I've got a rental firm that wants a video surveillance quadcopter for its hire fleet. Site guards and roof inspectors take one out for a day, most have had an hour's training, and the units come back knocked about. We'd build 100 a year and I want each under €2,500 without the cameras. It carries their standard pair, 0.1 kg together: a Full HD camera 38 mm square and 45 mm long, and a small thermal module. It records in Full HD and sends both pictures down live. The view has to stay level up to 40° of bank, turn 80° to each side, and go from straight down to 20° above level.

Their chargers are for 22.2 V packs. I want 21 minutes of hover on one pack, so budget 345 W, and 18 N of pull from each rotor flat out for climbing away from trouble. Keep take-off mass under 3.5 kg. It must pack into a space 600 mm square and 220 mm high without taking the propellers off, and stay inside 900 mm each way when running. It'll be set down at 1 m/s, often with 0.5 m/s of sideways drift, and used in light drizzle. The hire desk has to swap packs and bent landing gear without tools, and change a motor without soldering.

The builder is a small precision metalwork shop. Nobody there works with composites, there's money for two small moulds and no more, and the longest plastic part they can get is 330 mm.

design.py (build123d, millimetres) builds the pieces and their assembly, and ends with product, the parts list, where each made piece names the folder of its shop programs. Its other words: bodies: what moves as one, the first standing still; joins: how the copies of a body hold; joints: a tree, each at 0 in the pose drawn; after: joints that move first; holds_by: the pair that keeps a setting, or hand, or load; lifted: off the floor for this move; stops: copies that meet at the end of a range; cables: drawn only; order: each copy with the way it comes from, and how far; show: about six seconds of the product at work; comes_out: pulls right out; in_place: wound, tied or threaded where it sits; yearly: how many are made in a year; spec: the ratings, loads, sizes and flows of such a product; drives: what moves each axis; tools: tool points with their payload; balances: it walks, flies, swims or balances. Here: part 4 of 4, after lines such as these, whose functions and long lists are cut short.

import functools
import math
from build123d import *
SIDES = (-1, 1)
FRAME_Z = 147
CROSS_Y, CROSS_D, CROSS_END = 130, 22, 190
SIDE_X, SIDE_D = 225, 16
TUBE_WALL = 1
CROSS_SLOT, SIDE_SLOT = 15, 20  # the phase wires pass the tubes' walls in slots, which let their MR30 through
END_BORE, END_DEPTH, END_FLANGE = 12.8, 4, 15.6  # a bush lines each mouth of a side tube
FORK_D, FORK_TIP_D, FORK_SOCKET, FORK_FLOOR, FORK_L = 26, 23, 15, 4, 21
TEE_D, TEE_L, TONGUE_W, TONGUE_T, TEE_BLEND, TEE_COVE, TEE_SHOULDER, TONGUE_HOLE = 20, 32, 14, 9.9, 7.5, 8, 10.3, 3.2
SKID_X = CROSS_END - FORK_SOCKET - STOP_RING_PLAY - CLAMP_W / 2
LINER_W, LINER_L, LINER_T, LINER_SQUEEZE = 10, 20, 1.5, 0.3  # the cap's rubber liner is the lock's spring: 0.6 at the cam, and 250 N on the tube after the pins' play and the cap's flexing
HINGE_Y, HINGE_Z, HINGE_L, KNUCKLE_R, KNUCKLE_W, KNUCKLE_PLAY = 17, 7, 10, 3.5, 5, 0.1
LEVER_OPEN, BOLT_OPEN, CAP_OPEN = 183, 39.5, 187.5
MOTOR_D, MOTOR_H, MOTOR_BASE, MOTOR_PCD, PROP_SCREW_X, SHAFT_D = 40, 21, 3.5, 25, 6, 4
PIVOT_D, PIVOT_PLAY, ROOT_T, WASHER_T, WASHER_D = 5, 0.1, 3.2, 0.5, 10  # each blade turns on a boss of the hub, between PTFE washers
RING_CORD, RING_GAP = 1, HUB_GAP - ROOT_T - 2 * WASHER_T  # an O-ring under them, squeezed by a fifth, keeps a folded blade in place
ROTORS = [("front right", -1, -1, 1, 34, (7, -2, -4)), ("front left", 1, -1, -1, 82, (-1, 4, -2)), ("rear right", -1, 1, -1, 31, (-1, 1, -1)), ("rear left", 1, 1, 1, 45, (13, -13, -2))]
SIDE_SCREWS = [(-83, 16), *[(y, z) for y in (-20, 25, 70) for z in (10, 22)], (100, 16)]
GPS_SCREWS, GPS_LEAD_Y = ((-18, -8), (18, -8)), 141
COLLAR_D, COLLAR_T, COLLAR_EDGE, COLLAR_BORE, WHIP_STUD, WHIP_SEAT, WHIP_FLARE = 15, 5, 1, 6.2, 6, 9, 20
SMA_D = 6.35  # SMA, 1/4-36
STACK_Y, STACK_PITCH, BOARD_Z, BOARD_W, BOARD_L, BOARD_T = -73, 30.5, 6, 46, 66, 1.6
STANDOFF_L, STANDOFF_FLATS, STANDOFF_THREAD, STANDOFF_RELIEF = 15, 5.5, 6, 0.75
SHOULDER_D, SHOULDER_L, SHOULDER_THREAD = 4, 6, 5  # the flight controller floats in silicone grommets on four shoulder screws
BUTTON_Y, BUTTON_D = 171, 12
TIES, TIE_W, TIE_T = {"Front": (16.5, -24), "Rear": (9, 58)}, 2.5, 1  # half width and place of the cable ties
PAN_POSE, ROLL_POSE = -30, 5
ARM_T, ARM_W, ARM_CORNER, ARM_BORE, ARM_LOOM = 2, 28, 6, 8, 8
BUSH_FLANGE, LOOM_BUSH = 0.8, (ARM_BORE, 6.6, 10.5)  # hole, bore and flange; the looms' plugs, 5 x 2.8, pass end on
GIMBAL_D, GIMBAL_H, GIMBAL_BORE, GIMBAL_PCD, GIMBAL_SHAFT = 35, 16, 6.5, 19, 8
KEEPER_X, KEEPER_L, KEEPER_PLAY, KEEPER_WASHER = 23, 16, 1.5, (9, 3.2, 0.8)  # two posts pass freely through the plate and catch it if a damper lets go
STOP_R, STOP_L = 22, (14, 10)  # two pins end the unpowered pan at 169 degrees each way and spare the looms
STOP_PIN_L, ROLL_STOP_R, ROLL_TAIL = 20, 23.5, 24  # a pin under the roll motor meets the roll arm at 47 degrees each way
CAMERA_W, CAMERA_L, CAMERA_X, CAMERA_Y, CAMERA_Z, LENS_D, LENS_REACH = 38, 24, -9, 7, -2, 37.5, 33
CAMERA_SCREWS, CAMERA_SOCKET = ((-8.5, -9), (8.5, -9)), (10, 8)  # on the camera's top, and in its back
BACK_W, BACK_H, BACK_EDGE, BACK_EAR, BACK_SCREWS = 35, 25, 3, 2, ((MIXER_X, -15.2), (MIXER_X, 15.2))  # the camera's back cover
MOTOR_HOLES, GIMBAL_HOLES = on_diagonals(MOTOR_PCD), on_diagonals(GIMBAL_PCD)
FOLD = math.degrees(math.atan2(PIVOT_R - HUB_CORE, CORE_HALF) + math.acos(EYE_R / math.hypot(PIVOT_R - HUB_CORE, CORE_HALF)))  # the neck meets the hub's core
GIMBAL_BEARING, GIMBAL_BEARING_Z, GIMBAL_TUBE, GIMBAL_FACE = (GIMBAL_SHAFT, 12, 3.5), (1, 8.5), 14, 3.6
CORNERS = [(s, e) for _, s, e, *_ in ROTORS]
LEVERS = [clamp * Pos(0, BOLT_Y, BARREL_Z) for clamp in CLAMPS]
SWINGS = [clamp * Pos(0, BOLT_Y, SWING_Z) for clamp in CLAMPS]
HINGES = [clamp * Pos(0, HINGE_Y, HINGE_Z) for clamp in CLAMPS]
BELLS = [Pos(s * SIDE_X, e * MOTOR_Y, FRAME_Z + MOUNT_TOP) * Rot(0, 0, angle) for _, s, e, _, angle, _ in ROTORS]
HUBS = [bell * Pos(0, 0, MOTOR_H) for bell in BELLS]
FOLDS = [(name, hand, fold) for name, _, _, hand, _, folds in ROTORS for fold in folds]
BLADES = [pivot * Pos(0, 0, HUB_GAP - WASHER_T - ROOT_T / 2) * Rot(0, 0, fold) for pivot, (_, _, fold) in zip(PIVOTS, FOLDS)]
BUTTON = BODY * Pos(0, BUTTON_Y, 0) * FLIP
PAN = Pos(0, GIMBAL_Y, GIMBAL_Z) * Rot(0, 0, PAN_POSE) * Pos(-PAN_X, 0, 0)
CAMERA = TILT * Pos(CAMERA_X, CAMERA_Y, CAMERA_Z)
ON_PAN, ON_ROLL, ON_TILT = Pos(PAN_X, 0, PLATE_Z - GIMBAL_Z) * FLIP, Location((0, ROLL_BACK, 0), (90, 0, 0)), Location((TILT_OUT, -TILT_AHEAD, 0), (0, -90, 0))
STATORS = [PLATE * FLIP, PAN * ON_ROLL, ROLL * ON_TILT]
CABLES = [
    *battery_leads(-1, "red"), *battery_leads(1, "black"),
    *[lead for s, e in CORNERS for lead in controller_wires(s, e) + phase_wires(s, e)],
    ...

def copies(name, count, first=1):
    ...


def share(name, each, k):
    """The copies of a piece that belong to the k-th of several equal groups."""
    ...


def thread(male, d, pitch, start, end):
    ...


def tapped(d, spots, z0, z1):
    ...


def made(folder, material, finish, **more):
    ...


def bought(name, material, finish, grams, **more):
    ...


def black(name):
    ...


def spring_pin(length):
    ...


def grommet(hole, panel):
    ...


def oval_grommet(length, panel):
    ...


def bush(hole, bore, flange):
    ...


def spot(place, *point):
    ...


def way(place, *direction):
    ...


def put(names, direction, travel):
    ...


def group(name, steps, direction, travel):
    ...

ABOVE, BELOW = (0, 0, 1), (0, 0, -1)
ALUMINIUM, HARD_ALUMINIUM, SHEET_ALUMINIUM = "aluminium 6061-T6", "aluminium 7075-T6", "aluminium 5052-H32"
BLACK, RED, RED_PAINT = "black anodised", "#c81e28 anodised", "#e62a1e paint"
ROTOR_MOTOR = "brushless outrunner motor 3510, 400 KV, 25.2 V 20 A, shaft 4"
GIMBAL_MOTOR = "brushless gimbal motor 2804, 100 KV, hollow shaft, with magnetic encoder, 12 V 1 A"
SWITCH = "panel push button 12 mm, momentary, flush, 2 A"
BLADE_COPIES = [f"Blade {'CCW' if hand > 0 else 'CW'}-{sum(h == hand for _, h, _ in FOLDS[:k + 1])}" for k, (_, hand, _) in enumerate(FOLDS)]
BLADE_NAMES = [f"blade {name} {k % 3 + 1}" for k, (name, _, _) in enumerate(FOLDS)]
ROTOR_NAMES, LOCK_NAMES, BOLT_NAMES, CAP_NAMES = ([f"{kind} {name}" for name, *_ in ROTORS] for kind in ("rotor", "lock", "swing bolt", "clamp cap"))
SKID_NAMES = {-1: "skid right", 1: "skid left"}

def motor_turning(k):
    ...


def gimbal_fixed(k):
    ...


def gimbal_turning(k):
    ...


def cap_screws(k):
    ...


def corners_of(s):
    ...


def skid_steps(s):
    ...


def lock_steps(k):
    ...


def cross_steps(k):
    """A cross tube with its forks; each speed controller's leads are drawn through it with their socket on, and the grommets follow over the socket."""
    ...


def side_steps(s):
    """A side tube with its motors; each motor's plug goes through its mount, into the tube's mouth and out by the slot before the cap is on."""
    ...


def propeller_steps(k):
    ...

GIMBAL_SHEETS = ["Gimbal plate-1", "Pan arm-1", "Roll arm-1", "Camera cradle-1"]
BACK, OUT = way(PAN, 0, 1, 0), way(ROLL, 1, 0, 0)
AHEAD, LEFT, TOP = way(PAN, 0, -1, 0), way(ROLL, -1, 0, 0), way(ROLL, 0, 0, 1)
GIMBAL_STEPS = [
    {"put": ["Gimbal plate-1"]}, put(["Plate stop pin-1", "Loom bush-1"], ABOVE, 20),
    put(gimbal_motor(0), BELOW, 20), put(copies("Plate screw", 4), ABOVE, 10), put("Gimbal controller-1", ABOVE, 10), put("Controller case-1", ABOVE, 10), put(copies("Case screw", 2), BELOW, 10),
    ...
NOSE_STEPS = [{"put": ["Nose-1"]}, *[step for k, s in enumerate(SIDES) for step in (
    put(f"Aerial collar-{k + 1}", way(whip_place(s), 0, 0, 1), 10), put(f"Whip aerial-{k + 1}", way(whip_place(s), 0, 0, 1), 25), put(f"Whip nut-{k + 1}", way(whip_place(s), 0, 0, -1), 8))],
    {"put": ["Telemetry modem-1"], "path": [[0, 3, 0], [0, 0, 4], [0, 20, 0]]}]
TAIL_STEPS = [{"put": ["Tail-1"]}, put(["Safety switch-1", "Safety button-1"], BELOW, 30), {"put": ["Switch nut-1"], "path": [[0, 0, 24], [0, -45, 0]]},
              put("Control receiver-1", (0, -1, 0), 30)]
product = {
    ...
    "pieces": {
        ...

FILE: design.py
        "Aerial collar": made("aerial_collar", "acetal (POM)", "white plastic"),
        "Power board": made("power_board", "FR4", "green"),
        "Gimbal hanger": made("gimbal_hanger", SHEET_ALUMINIUM, BLACK),
        "Gimbal plate": made("gimbal_plate", SHEET_ALUMINIUM, BLACK),
        "Pan arm": made("pan_arm", SHEET_ALUMINIUM, BLACK),
        "Roll arm": made("roll_arm", SHEET_ALUMINIUM, BLACK),
        "Camera cradle": made("camera_cradle", SHEET_ALUMINIUM, "aluminium"),
        "Gimbal cap": made("gimbal_cap", "PA12", "black plastic"),
        "Roll cap": made("roll_cap", "PA12", "black plastic"),
        "Controller case": made("controller_case", "PA12", "black plastic"),
        "Camera back": made("camera_back", "PA12", "black plastic"),
        "Thermal housing": made("thermal_housing", "PA12", RED_PAINT),
        "Motor base": bought(ROTOR_MOTOR, "aluminium 7075", "aluminium", 11, threads=tapped(3, MOTOR_HOLES, 0, MOTOR_BASE)),
        "Motor stator": bought(ROTOR_MOTOR, "copper on silicon steel", "copper", 55),
        "Motor bearing": bought(ROTOR_MOTOR, "bearing steel", "steel", 1),
        "Motor magnet ring": bought(ROTOR_MOTOR, "steel with neodymium magnets", "blackened steel", 20),
        "Motor bell": bought(ROTOR_MOTOR, "aluminium 7075", "aluminium", 8, threads=tapped(3, [(s * PROP_SCREW_X, 0) for s in SIDES], MOTOR_H, MOTOR_H - 4)),
        "Motor shaft": bought(ROTOR_MOTOR, "stainless steel", "steel", 3.4),
        "Gimbal motor base": bought(GIMBAL_MOTOR, "aluminium", "aluminium", 9, threads=tapped(2.5, GIMBAL_HOLES, 0, GIMBAL_FACE)),
        "Gimbal motor encoder": bought(GIMBAL_MOTOR, "FR4", "green plastic", 1),
        "Gimbal motor stator": bought(GIMBAL_MOTOR, "copper on silicon steel", "copper", 14),
        "Gimbal motor bearing": bought(GIMBAL_MOTOR, "bearing steel", "steel", 0.8),
        "Gimbal motor magnet ring": bought(GIMBAL_MOTOR, "steel with neodymium magnets", "blackened steel", 12),
        "Gimbal motor rotor": bought(GIMBAL_MOTOR, "aluminium", BLACK, 8, threads=tapped(2.5, GIMBAL_HOLES, GIMBAL_H, GIMBAL_H - GIMBAL_FACE)),
        "Camera": bought("Full HD camera 1920 x 1080 with lens, card recorder and composite video output, 12 V 2.5 W", "aluminium and glass", "black plastic", 85,
            threads=[*tapped(2.5, CAMERA_SCREWS, CAMERA_W / 2, CAMERA_W / 2 - 4), *[thread(False, 2.5, 0.45, (x, CAMERA_L / 2, z), (x, CAMERA_L / 2 - 4, z)) for x, z in BACK_SCREWS]]),
        "Thermal module": bought("thermal imaging module 160 x 120 with lens and composite video output, 5 V 0.5 W", "aluminium and germanium", "black plastic", 12),
        "Video mixer": bought("varnished two-input picture-in-picture video mixer board with a 5 V 0.5 A regulator for one camera, 12 V 0.6 W", "FR4", "black plastic", 3),
        "Inertial sensor": bought("varnished gimbal inertial sensor board, 3.3 V", "FR4", "steel", 1),
        "Gimbal controller": bought("varnished three-axis gimbal controller board with a 3.3 V sensor port and a feed-through for camera supply and video, 12 V 3.4 A", "FR4", "blue plastic", 6),
        "Damper": bought("silicone ball damper 11 x 9, for 6 mm holes", "silicone", "black rubber", 0.7),
        "Battery": bought("lithium battery pack 6S, 22.2 V 6 Ah, 150 A, 140 x 46 x 61, with 120 A protection board, balancer and thermistor", "lithium polymer cells", "dark blue plastic", 830),
        "Battery strap": bought("non-slip hook-and-loop battery strap 20 x 300 with buckle, 200 N", "nylon webbing", "black fabric", 6, flexible=True),
        "Battery plug": bought("XT90 anti-spark plug, 90 A", "PA6", "yellow plastic", 8),
        "Battery socket": bought("XT90 socket, 90 A", "PA6", "yellow plastic", 7),
        "Outlet socket": bought("XT30 board socket, 30 A", "PA6", "yellow plastic", 1),
        "Outlet plug": bought("XT30 plug, 30 A", "PA6", "yellow plastic", 1),
        "Phase socket": bought("MR30 keyed three-pole socket, 30 A", "PA6", "black plastic", 1.1),
        "Phase plug": bought("MR30 keyed three-pole plug, 30 A", "PA6", "black plastic", 1.1),
        "Gimbal socket": bought("keyed snap-in panel socket with catch, 2 x 4 ways at 2 mm, 2 A a way", "PA6", "black plastic", 0.6),
        "Gimbal plug": bought("keyed latching plug, 2 x 4 ways at 2 mm, 2 A a way", "PA6", "black plastic", 0.4),
        "Speed controller": bought("three-phase brushless speed controller with adjustable current limit, 25.2 V 30 A", "FR4", "black plastic", 12),
        "Thermal pad": bought("self-adhesive thermal pad 36 x 18 x 0.5", "filled acrylic", "grey rubber", 0.8),
        "Flight controller": bought("autopilot board with gyroscopes, accelerometers and barometer, 30.5 mm pattern, 5 V 2 W", "FR4", "black plastic", 11),
        "Damping ring": bought("silicone damping grommet for a 6 mm hole in a 1.6 mm board, bore 4, 30 Shore A", "silicone", "blue rubber", 0.2),
        "Video transmitter": bought("varnished video transmitter board 1.3 GHz with SMA socket, 12 V 2 W", "FR4", "steel", 9, threads=[thread(True, SMA_D, 0.706, (0, 0, 0), (0, 0, -10))]),
        "SMA nut": bought("SMA panel nut 1/4-36", "brass", "brass", 0.4, threads=[thread(False, SMA_D, 0.706, (0, 0, 0), (0, 0, 2))]),
        "Video dipole": bought("V dipole aerial 1.3 GHz on a semi-rigid stem, SMA plug", "copper", "#2c4468 plastic", 14, threads=[thread(False, SMA_D, 0.706, (0, 0, 0), (-5.5, 0, 0))]),
        "Telemetry modem": bought("diversity telemetry modem board 868 MHz, 5 V 1 W", "FR4", "steel", 7),
        "Whip aerial": bought("rubber whip aerial 868 MHz, 172 long, stud M6x0.75", "TPU over a brass stud", "black plastic", 15,
            threads=[thread(True, WHIP_STUD, 0.75, (0, 0, -COLLAR_T), (0, 0, -COLLAR_T - WHIP_SEAT - 3.5))]),
        "Whip nut": bought("thin panel nut M6x0.75, hexagon 8, 2 thick, brass", "brass", "brass", 0.5, threads=[thread(False, WHIP_STUD, 0.75, (0, 0, 0), (0, 0, 2))]),
        "Control receiver": bought("control receiver board 2.4 GHz with chip aerial, 5 V 0.3 W", "FR4", "green plastic", 1.5),
        "Satellite aerial": bought("satellite navigation receiver with compass, 60 mm, with brass inserts, 5 V 0.3 W", "ABS", "#2a2a2a plastic", 32, threads=tapped(2.5, GPS_SCREWS, 0, 4)),
        "Safety switch": bought(SWITCH, "stainless steel 304", "stainless steel", 5, threads=[thread(True, BUTTON_D, 0.75, (0, 0, 0), (0, 0, -12))]),
        "Safety button": bought(SWITCH, "stainless steel 304", "stainless steel", 0.8),
        "Switch nut": bought("thin panel nut M12x0.75, hexagon 14, 3 thick, brass", "brass", "nickel", 1.1, threads=[thread(False, BUTTON_D, 0.75, (0, 0, 0), (0, 0, 3))]),
        "Arm grommet": grommet(ARM_LOOM, ARM_T),
        "Cross tube grommet": oval_grommet(CROSS_SLOT, TUBE_WALL), "Side tube grommet": oval_grommet(SIDE_SLOT, TUBE_WALL), "Fork grommet": oval_grommet(CROSS_SLOT, (FORK_D - CROSS_D) // 2 + TUBE_WALL),
        "Tube end bush": bush(SIDE_D - 2 * TUBE_WALL, END_BORE, END_FLANGE),
        "Clamp liner": bought(f"self-adhesive EPDM strip {LINER_W} x {LINER_T}, 50 Shore A, {LINER_L} long", "rubber EPDM", "black rubber", 0.35),
        "Loom bush": bush(*LOOM_BUSH),
        **{f"{name} cable tie": bought("cable tie 2.5 x 160, nylon, 80 N", "pa66", "black plastic", 0.3, flexible=True) for name in TIES},
        "Keeper washer": bought("large or penny washer ISO7093 M3, 9 x 0.8, zinc steel", "mild steel", "zinc steel", 0.35),
        "Stack screw": bought("short-thread shoulder screw 4 x 6, thread M3 x 5, 12.9", "alloy steel 12.9", "blackened steel", 1.6, threads=[thread(True, 3, 0.5, (0, 0, 0), (0, 0, -SHOULDER_THREAD))]),
        "Lower blade washer": bought("ptfe washer M5, 5.3 x 10 x 0.5", "ptfe", "white plastic", 0.06),
        "Upper blade washer": bought("ptfe washer M5, 5.3 x 10 x 0.5", "ptfe", "white plastic", 0.06),
        "Friction ring": {"bought": f"ORING {PIVOT_D}x{RING_CORD}"},
        "Standoff": bought("male-female hexagon standoff M3 x 15 + 6, 5.5 across flats, brass", "brass", "brass", 3.34,
                           threads=[thread(True, 3, 0.5, (0, 0, -STANDOFF_RELIEF), (0, 0, -STANDOFF_THREAD)), *tapped(3, [(0, 0)], STANDOFF_L, STANDOFF_L - STANDOFF_THREAD)]),
        "Fork pin": spring_pin(FORK_D), "T-piece pin": spring_pin(TEE_D), "Skid pin": spring_pin(10),
        "Saddle dowel": {"bought": "ISO2338 3x6"}, "Mount dowel": {"bought": "ISO2338 3x6"}, "Hinge pin": {"bought": f"ISO2338 3x{HINGE_L}"},
        "Saddle screw": {"bought": "ISO4762 M3x12", "finish": "stainless steel"}, "Floor screw": {"bought": "ISO7380 M3x8", "finish": "stainless steel"},  # non-magnetic, for the compass
        "Fork screw": black("ISO7380 M3x20"), "Mount screw": black("ISO4762 M3x12"), "Motor screw": black("ISO7380 M3x6"), "Draw bolt": black("ISO4762 M3x20"), "Clip screw": black("ISO4762 M2x6"),
        "Hub screw": {"bought": "ISO7380 M3x14", "finish": "stainless steel"}, "Pivot screw": black("ISO7380 M3x10"), "Holder screw": black("ISO7380 M3x6"), "Hanger screw": black("ISO7380 M3x6"),
        "Aerial screw": {"bought": "ISO7380 M2.5x6", "finish": "stainless steel"}, "Keeper screw": black("ISO7380 M3x6"),
        "Side screw": black("TAPPING 2.2x6.5"), "End screw": black("TAPPING 2.2x6.5"), "Cover screw": black("TAPPING 2.2x9.5"), "Case screw": black("TAPPING 2.2x6.5"),
        "Plate screw": black("ISO7380 M2.5x5"), "Stator screw": black("ISO7380 M2.5x5"), "Rotor screw": black("ISO7380 M2.5x5"), "Camera screw": black("ISO7380 M2.5x5"),
        "Gimbal cap screw": black("ISO7380 M2.5x10"), "Back screw": black("ISO7380 M2.5x5"), "Thermal screw": black("ISO4762 M2x5"),
        "Holder nut": {"bought": "CLINCH M3"}, "Hanger nut": {"bought": "CLINCH M3"}, "Board post": {"bought": f"STANDOFF M3x{BOARD_Z}"},
        "Keeper post": {"bought": f"STANDOFF M3x{KEEPER_L}"}, "Plate stop pin": {"bought": f"STANDOFF M3x{STOP_L[0]}"}, "Arm stop pin": {"bought": f"STANDOFF M3x{STOP_L[1]}"},
        "Roll stop pin": {"bought": f"STANDOFF M3x{STOP_PIN_L}"}, "Tilt stop pin": {"bought": f"STANDOFF M3x{STOP_PIN_L}"},
    },
    "bodies": {
        "frame": ["Body channel-1"],  # with the gimbal plate, which floats on its dampers
        **{name: [*motor_turning(k), f"Hub-{k + 1}", f"Hub cap-{k + 1}", *share("Hub screw", 2, k), *[copy for part in ("Pivot screw", "Friction ring", "Lower blade washer", "Upper blade washer") for copy in share(part, 3, k)]]
           for k, name in enumerate(ROTOR_NAMES)},
        **{name: [blade] for name, blade in zip(BLADE_NAMES, BLADE_COPIES)},
        **{name: [f"Skid-{1 + (s > 0)}", *[f"{part}-{k + 1}" for k in corners_of(s) for part in ("Skid clamp", "Skid pin", "Hinge pin")]] for s, name in SKID_NAMES.items()},
        **{name: [f"Clamp cap-{n}", f"Clamp liner-{n}", f"Cam pad-{n}"] for n, name in enumerate(CAP_NAMES, 1)},
        **{name: [f"Draw bolt-{n}", f"Swing pin-{n}", f"Barrel pin-{n}"] for n, name in enumerate(BOLT_NAMES, 1)},
        **{name: [f"Lock lever-{n}"] for n, name in enumerate(LOCK_NAMES, 1)},
        "pan": [*gimbal_turning(0), "Pan arm-1", "Arm stop pin-1", "Roll stop pin-1", "Arm grommet-1", "Loom bush-4", "Loom bush-2", *share("Rotor screw", 4, 0), *gimbal_fixed(1), *cap_screws(0)],
        "roll": [*gimbal_turning(1), "Roll arm-1", "Tilt stop pin-1", "Arm grommet-2", "Loom bush-5", "Loom bush-3", *share("Rotor screw", 4, 1), *gimbal_fixed(2), *cap_screws(1)],
        "camera": [*gimbal_turning(2), "Camera cradle-1", "Loom bush-6", *share("Rotor screw", 4, 2), "Camera-1", *copies("Camera screw", 2), "Video mixer-1", "Inertial sensor-1",
                   "Camera back-1", *copies("Back screw", 2), "Thermal housing-1", "Thermal module-1", *copies("Thermal screw", 2)],
        "button": ["Safety button-1"],
    },
    # Every machine screw goes in with medium thread locker, which is not listed as a join
    "joins": [
        *[join for n, (s, e) in enumerate(CORNERS, 1) for cross, side in [(f"Cross tube-{1 + (e > 0)}", 1 + (s > 0))] for join in (
            [f"Saddle dowel-{n}", f"Tube saddle-{n}", "press"], [f"Saddle cap-{n}", cross, "clamp"], [f"Fork-{n}", cross, "glue"], [f"Fork pin-{n}", f"Fork-{n}", "press"],
            [f"T-piece-{n}", f"Side tube-{side}", "glue"], [f"T-piece pin-{n}", f"T-piece-{n}", "press"], [f"Mount dowel-{n}", f"Mount cap-{n}", "press"],
            [f"Mount cap-{n}", f"Side tube-{side}", "clamp"], [f"Skid clamp-{n}", f"Skid-{side}", "glue"], [f"Skid pin-{n}", f"Skid clamp-{n}", "press"],
            [f"Hinge pin-{n}", f"Skid clamp-{n}", "press"], [f"Phase socket-{n}", f"Socket clip-{n}", "snap"],
            [f"Clamp liner-{n}", f"Clamp cap-{n}", "glue"], [f"Cam pad-{n}", f"Clamp cap-{n}", "glue"], [f"Stop ring-{n}", cross, "glue"], [f"Tube seal-{n}", "Body channel-1", "glue"],
            [f"Cross tube grommet-{n}", cross, "snap"], [f"Fork grommet-{n}", f"Fork-{n}", "snap"], [f"Side tube grommet-{n}", f"Side tube-{side}", "snap"], [f"Tube end bush-{n}", f"Side tube-{side}", "glue"],
            [f"Thermal pad-{n}", "Body channel-1", "glue"], [f"Speed controller-{n}", f"Thermal pad-{n}", "glue"], [f"Outlet socket-{n}", "Power board-1", "solder"],
            [f"Damper-{n}", "Gimbal plate-1", "snap"], [f"Damper-{n}", "Gimbal hanger-1", "snap"], [f"Damping ring-{n}", "Flight controller-1", "snap"])],
        ["Gimbal socket-1", "Body channel-1", "snap"], ["Gimbal plug-1", "Gimbal socket-1", "snap"], ["Arm grommet-1", "Pan arm-1", "snap"], ["Arm grommet-2", "Roll arm-1", "snap"],
        *[[f"Loom bush-{n}", sheet, "glue"] for n, sheet in enumerate(GIMBAL_SHEETS[:3] + GIMBAL_SHEETS[1:], 1)],
        *[[f"{name} cable tie-1", "Battery well-1", "tie"] for name in TIES], *[[strap, held, "tie"] for strap in copies("Battery strap", 2) for held in ("Battery well-1", "Battery-1")],
        *[[pad, "Battery well-1", "glue"] for pad in copies("Battery pad", 2)], ["Thermal module-1", "Thermal housing-1", "glue"],
        # the posts, nuts and pins clinch themselves into the sheet
        *[[post, "Body channel-1", "press"] for post in copies("Board post", 4) + copies("Hanger nut", 3) + copies("Holder nut", 2)], *[[post, "Gimbal hanger-1", "press"] for post in copies("Keeper post", 2)],
        ["Plate stop pin-1", "Gimbal plate-1", "press"], ["Arm stop pin-1", "Pan arm-1", "press"], ["Roll stop pin-1", "Pan arm-1", "press"], ["Tilt stop pin-1", "Roll arm-1", "press"],
        # these plugs hold by their sprung contacts and come out by hand
        *[[f"{kind} plug-{n}", f"{kind} socket-{n}", "press"] for kind, count in (("Battery", 1), ("Outlet", 4), ("Phase", 4)) for n in range(1, count + 1)],
        # the small boards stick on insulating double-sided tape, which is not drawn, and peel off
        ["Telemetry modem-1", "Nose-1", "glue"], ["Control receiver-1", "Tail-1", "glue"], ["Gimbal controller-1", "Gimbal plate-1", "glue"], ["Inertial sensor-1", "Camera-1", "glue"],
        ["Video mixer-1", "Camera-1", "glue"],
    ],
    "joints": [
        *[{"name": name, "type": "hinge", "on": "frame", "moves": name, "at": spot(at), "axis": [0, 0, rotor[3]]} for name, at, rotor in zip(ROTOR_NAMES, BELLS, ROTORS)],
        *[{"name": name, "type": "hinge", "on": ROTOR_NAMES[k // 3], "moves": name, "at": spot(BLADES[k]), "axis": [0, 0, 1],
           "range": [round(s * FOLD - FOLDS[k][2], 1) for s in SIDES], "holds_by": [f"Lower blade washer-{k + 1}", BLADE_COPIES[k]]}  # about 20 N mm holds it folded; spin pulls it straight
          for k, name in enumerate(BLADE_NAMES)],
        # lever up, bolt out, cap back: then the skid drops off the cross tubes
        *[{"name": name, "type": "slide", "on": "frame", "moves": name, "at": [s * SKID_X, 0, FRAME_Z], "axis": list(BELOW), "range": [0, CROSS_D / 2 + 1], "comes_out": True, "lifted": True,
           "after": {lock: turn for k in corners_of(s) for lock, turn in ((LOCK_NAMES[k], LEVER_OPEN), (BOLT_NAMES[k], BOLT_OPEN), (CAP_NAMES[k], CAP_OPEN))},
           "holds_by": [f"Clamp liner-{1 + (s > 0)}", "Cross tube-1"]} for s, name in SKID_NAMES.items()],
        *[joint for k, (s, _) in enumerate(CORNERS) for lever, cap in [(f"Lock lever-{k + 1}", f"Cam pad-{k + 1}")] for joint in (
            {"name": CAP_NAMES[k], "type": "hinge", "on": SKID_NAMES[s], "moves": CAP_NAMES[k], "at": spot(HINGES[k]), "axis": way(HINGES[k], -1, 0, 0), "range": [0, CAP_OPEN],
             "after": {LOCK_NAMES[k]: LEVER_OPEN, BOLT_NAMES[k]: BOLT_OPEN}, "holds_by": [cap, lever]},
            {"name": BOLT_NAMES[k], "type": "hinge", "on": SKID_NAMES[s], "moves": BOLT_NAMES[k], "at": spot(SWINGS[k]), "axis": way(SWINGS[k], 1, 0, 0), "range": [0, BOLT_OPEN],
             "after": {LOCK_NAMES[k]: LEVER_OPEN}, "holds_by": [lever, cap]},
            {"name": LOCK_NAMES[k], "type": "hinge", "on": BOLT_NAMES[k], "moves": LOCK_NAMES[k], "at": spot(LEVERS[k]), "axis": way(LEVERS[k], -1, 0, 0), "range": [0, LEVER_OPEN], "holds_by": [lever, cap]})],
        {"name": "pan", "type": "hinge", "on": "frame", "moves": "pan", "at": spot(PAN * ON_PAN), "axis": [0, 0, 1], "range": [s * 90 - PAN_POSE for s in SIDES]},
        {"name": "roll", "type": "hinge", "on": "pan", "moves": "roll", "at": spot(STATORS[1]), "axis": BACK, "range": [s * 45 - ROLL_POSE for s in SIDES]},
        {"name": "tilt", "type": "hinge", "on": "roll", "moves": "camera", "at": spot(STATORS[2]), "axis": LEFT, "range": [-90, 30]},
        # the switch's own spring returns its button
        {"name": "safety button", "type": "slide", "on": "frame", "moves": "button", "at": spot(BUTTON), "axis": [0, 0, 1], "range": [0, 1.5], "holds_by": "hand"},
    ],
    "stops": [
        *[{"joint": name, "at": round(s * FOLD - FOLDS[k][2], 1), "between": [BLADE_COPIES[k], f"Hub-{k // 3 + 1}"]} for k, name in enumerate(BLADE_NAMES) for s in SIDES],
        *[{"joint": names[k], "at": at, "between": [f"{moves}-{k + 1}", f"{stop}-{k + 1}"]} for k in range(4) for names, at, moves, stop in (
            (LOCK_NAMES, 0, "Lock lever", "Skid clamp"), (LOCK_NAMES, LEVER_OPEN, "Lock lever", "Draw bolt"), (BOLT_NAMES, BOLT_OPEN, "Draw bolt", "Skid clamp"), (CAP_NAMES, CAP_OPEN, "Clamp cap", "Skid clamp"))],
    ],
    # Rotors: 0.024 N m/A, 12 A lasting and 20 A peak. Each gives 7.4 N for 0.15 N m at 4,100 rpm in hover, 18 N for 0.38 N m at 6,400 rpm, and 22 N for 0.46 N m at 7,100 rpm, its controller's current limit.
    # Gimbal: 0.095 N m/A, 0.6 A lasting and 1 A peak.
    "drives": [
        *[{"joint": name, "by": [f"Motor stator-{n}", f"Motor magnet ring-{n}"], "rated": 0.27, "peak": 0.46, "speed": 38400} for n, name in enumerate(ROTOR_NAMES, 1)],
        *[{"joint": name, "by": [f"Gimbal motor stator-{n}", f"Gimbal motor magnet ring-{n}"], "rated": 0.055, "peak": 0.09, "speed": 90} for n, name in enumerate(("pan", "roll", "tilt"), 1)],
    ],
    "tools": [{"on": "Camera cradle-1", "at": spot(CAMERA), "payload_kg": 0.1}],
    "balances": True,
    # Battery rail: the pack, 22.2 V (25.2 V full), 16 A in hover and 83 A at most, by its XT90 plug (the hard disconnect) and two short 5.3 mm2 leads to the power board's shunts, 190 mm from the compass.
    #   Each rotor motor: its own 30 A speed controller, set to limit at 20 A, fed from an XT30 outlet by a red and a black lead, commanded by a white pair from the flight controller.
    #   Its three black phase wires run through the tubes and part at a keyed MR30 plug under the fork, so a motor or a whole side comes off with the fuselage shut.
    #   Every slot on their way lets the MR30 through, so no lead is cut or soldered on the frame.
    #   The controllers' leads and the phase wires are 1.3 mm2 in thin PTFE. Every other pair or loom is drawn as one cable, a flat one by its thickness, and without its small plug
    # 5 V rail: the power board's 3 A converter behind a 2 A fuse of its own (0.6 A at most), 0.7 A in use and 2 A at most, with the current and voltage signals in one red loom to the flight controller.
    #   From there the satellite aerial (grey), the control receiver and the telemetry modem (white) take supply and data; two coaxial leads join the modem to the whips.
    #   The safety button's two leads go to the flight controller, which holds all four speed controllers off until it is pressed; the radio's kill channel cuts them in flight.
    # 12 V rail: the power board's 5 A converter behind a 4 A fuse of its own (2.4 A at most), 3.6 A at peak, by a red pair to the video transmitter (0.2 A) and by four pairs to the gimbal's socket in the floor.
    #   That socket also takes the flight controller's commands (white) and hands the video to the transmitter (yellow). From its latched plug, three leads go in a service loop to the gimbal controller (3.4 A at peak).
    #   Pan, roll and tilt motors with their encoders: each motor's own black lead plugs into the gimbal controller.
    #   Cameras: a black loom from the controller's feed-through down all three hollow shafts to the video mixer (0.3 A), which passes 12 V to the camera, makes 5 V for the thermal module, and sends both pictures back as one.
    # 3.3 V rail: the gimbal controller's sensor port, by a thin loom of its own through the three shafts to the inertial sensor.
    "cables": CABLES,
    "order": [
        {"put": ["Body channel-1"]}, put(copies("Board post", 4), BELOW, 10), put(copies("Hanger nut", 3) + copies("Holder nut", 2), ABOVE, 40), put("Gimbal socket-1", BELOW, 15),
        {"put": ["Video transmitter-1"], "path": [[12, 0, 0], [0, 0, 40]]}, put("SMA nut-1", (-1, 0, 0), 15),
        put(copies("Tube saddle", 4), ABOVE, 40), put(copies("Floor screw", 8), BELOW, 10), put(copies("Saddle dowel", 4), ABOVE, 30), put(copies("Thermal pad", 4), ABOVE, 35),
        *[step for k in range(2) for step in (*group(f"cross tube {k + 1}", cross_steps(k), ABOVE, 30), put(share("Speed controller", 2, k), ABOVE, 35))],
        put(copies("Saddle cap", 4), ABOVE, 20), put(copies("Saddle screw", 8), ABOVE, 25),
        *[step for s in SIDES for step in group(f"skid {1 + (s > 0)}", skid_steps(s), BELOW, 30)], *[step for k in range(4) for step in lock_steps(k)],
        *[step for s in SIDES for step in (*group(f"side {1 + (s > 0)}", side_steps(s), (s, 0, 0), 30), put([f"Phase plug-{k + 1}" for k in corners_of(s)], (s, 0, 0), 10))],
        put(copies("Fork screw", 8), ABOVE, 25),
        # the battery socket is soldered to the board's leads on the bench; both come up through the empty bay and slide forward as one, the leads in the floor's slot
        {"group": "power board", "steps": [{"put": ["Power board-1"]}, put(copies("Outlet socket", 4), ABOVE, 10)]},
        {"put": ["@power board", "Battery socket-1"], "path": [[0, 80, 0], [0, 0, -30]]}, put(copies("Standoff", 4), ABOVE, 40),
        *group("well", [{"put": ["Battery well-1"]}, put(copies("Battery pad", 2), BELOW, 45)], ABOVE, 45),
        *[put(share("Side screw", len(SIDE_SCREWS), k), (s, 0, 0), 12) for k, s in enumerate(SIDES)],
        put(copies("Outlet plug", 4), ABOVE, 30), put("Socket holder-1", BELOW, 25), put(copies("Holder screw", 2), BELOW, 15),
        *group("flight controller", [{"put": ["Flight controller-1"]}, put(copies("Damping ring", 4), ABOVE, 10)], ABOVE, 20), put(copies("Stack screw", 4), ABOVE, 20),
        *group("nose", NOSE_STEPS, (0, -1, 0), 15), *group("tail", TAIL_STEPS, (0, 1, 0), 15), put(copies("End screw", 4), BELOW, 12),
        put("Video dipole-1", (-1, 0, 0), 10),
        *group("gimbal", GIMBAL_STEPS, BELOW, 20), {"put": copies("Hanger screw", 2), "path": [[0, 0, -9], [0, -60, 0]]}, put("Hanger screw-3", BELOW, 15), put("Gimbal plug-1", BELOW, 10),
        put("Battery-1", BELOW, 45), {"put": [*copies("Battery strap", 2), *[f"{name} cable tie-1" for name in TIES]], "in_place": "threaded"},  # the straps stay in the well; a pack is changed by opening them
        *group("cover", [{"put": ["Cover-1"]}, put("Satellite aerial-1", ABOVE, 10), put(copies("Aerial screw", 2), BELOW, 15)], ABOVE, 20), put(copies("Cover screw", 10), ABOVE, 22),
        *[step for k in range(4) for step in group(f"propeller {k + 1}", propeller_steps(k), ABOVE, 20)], put(copies("Hub screw", 8), ABOVE, 20), put("Battery plug-1", (1, 0, 0), 15),
    ],
    "show": [
        {"move": {**{name: 360 for name in ROTOR_NAMES}, **{name: -fold for name, (_, _, fold) in zip(BLADE_NAMES, FOLDS)}, "pan": -PAN_POSE, "roll": -ROLL_POSE}, "seconds": 1},
        *[{"move": {**{name: 360 + 1080 * k for name in ROTOR_NAMES}, "pan": pan, "roll": roll, "tilt": tilt}, "seconds": 1.3, "steady": True}
          for k, (pan, roll, tilt) in enumerate(((85, -ROLL_POSE, -35), (-35, -ROLL_POSE, -80), (26, 22, -10), (0, -26, 10)), 1)],
    ],
    "spec": {
        "grams": 3000,
        "volts": 22.2, "watts": 345, "run_hours": 0.35,
        "loads": [{"on": f"Hub-{k + 1}", "newtons": 18, "way": [0, 0, 1], "at": spot(at)} for k, at in enumerate(HUBS)],  # full thrust
    },
}
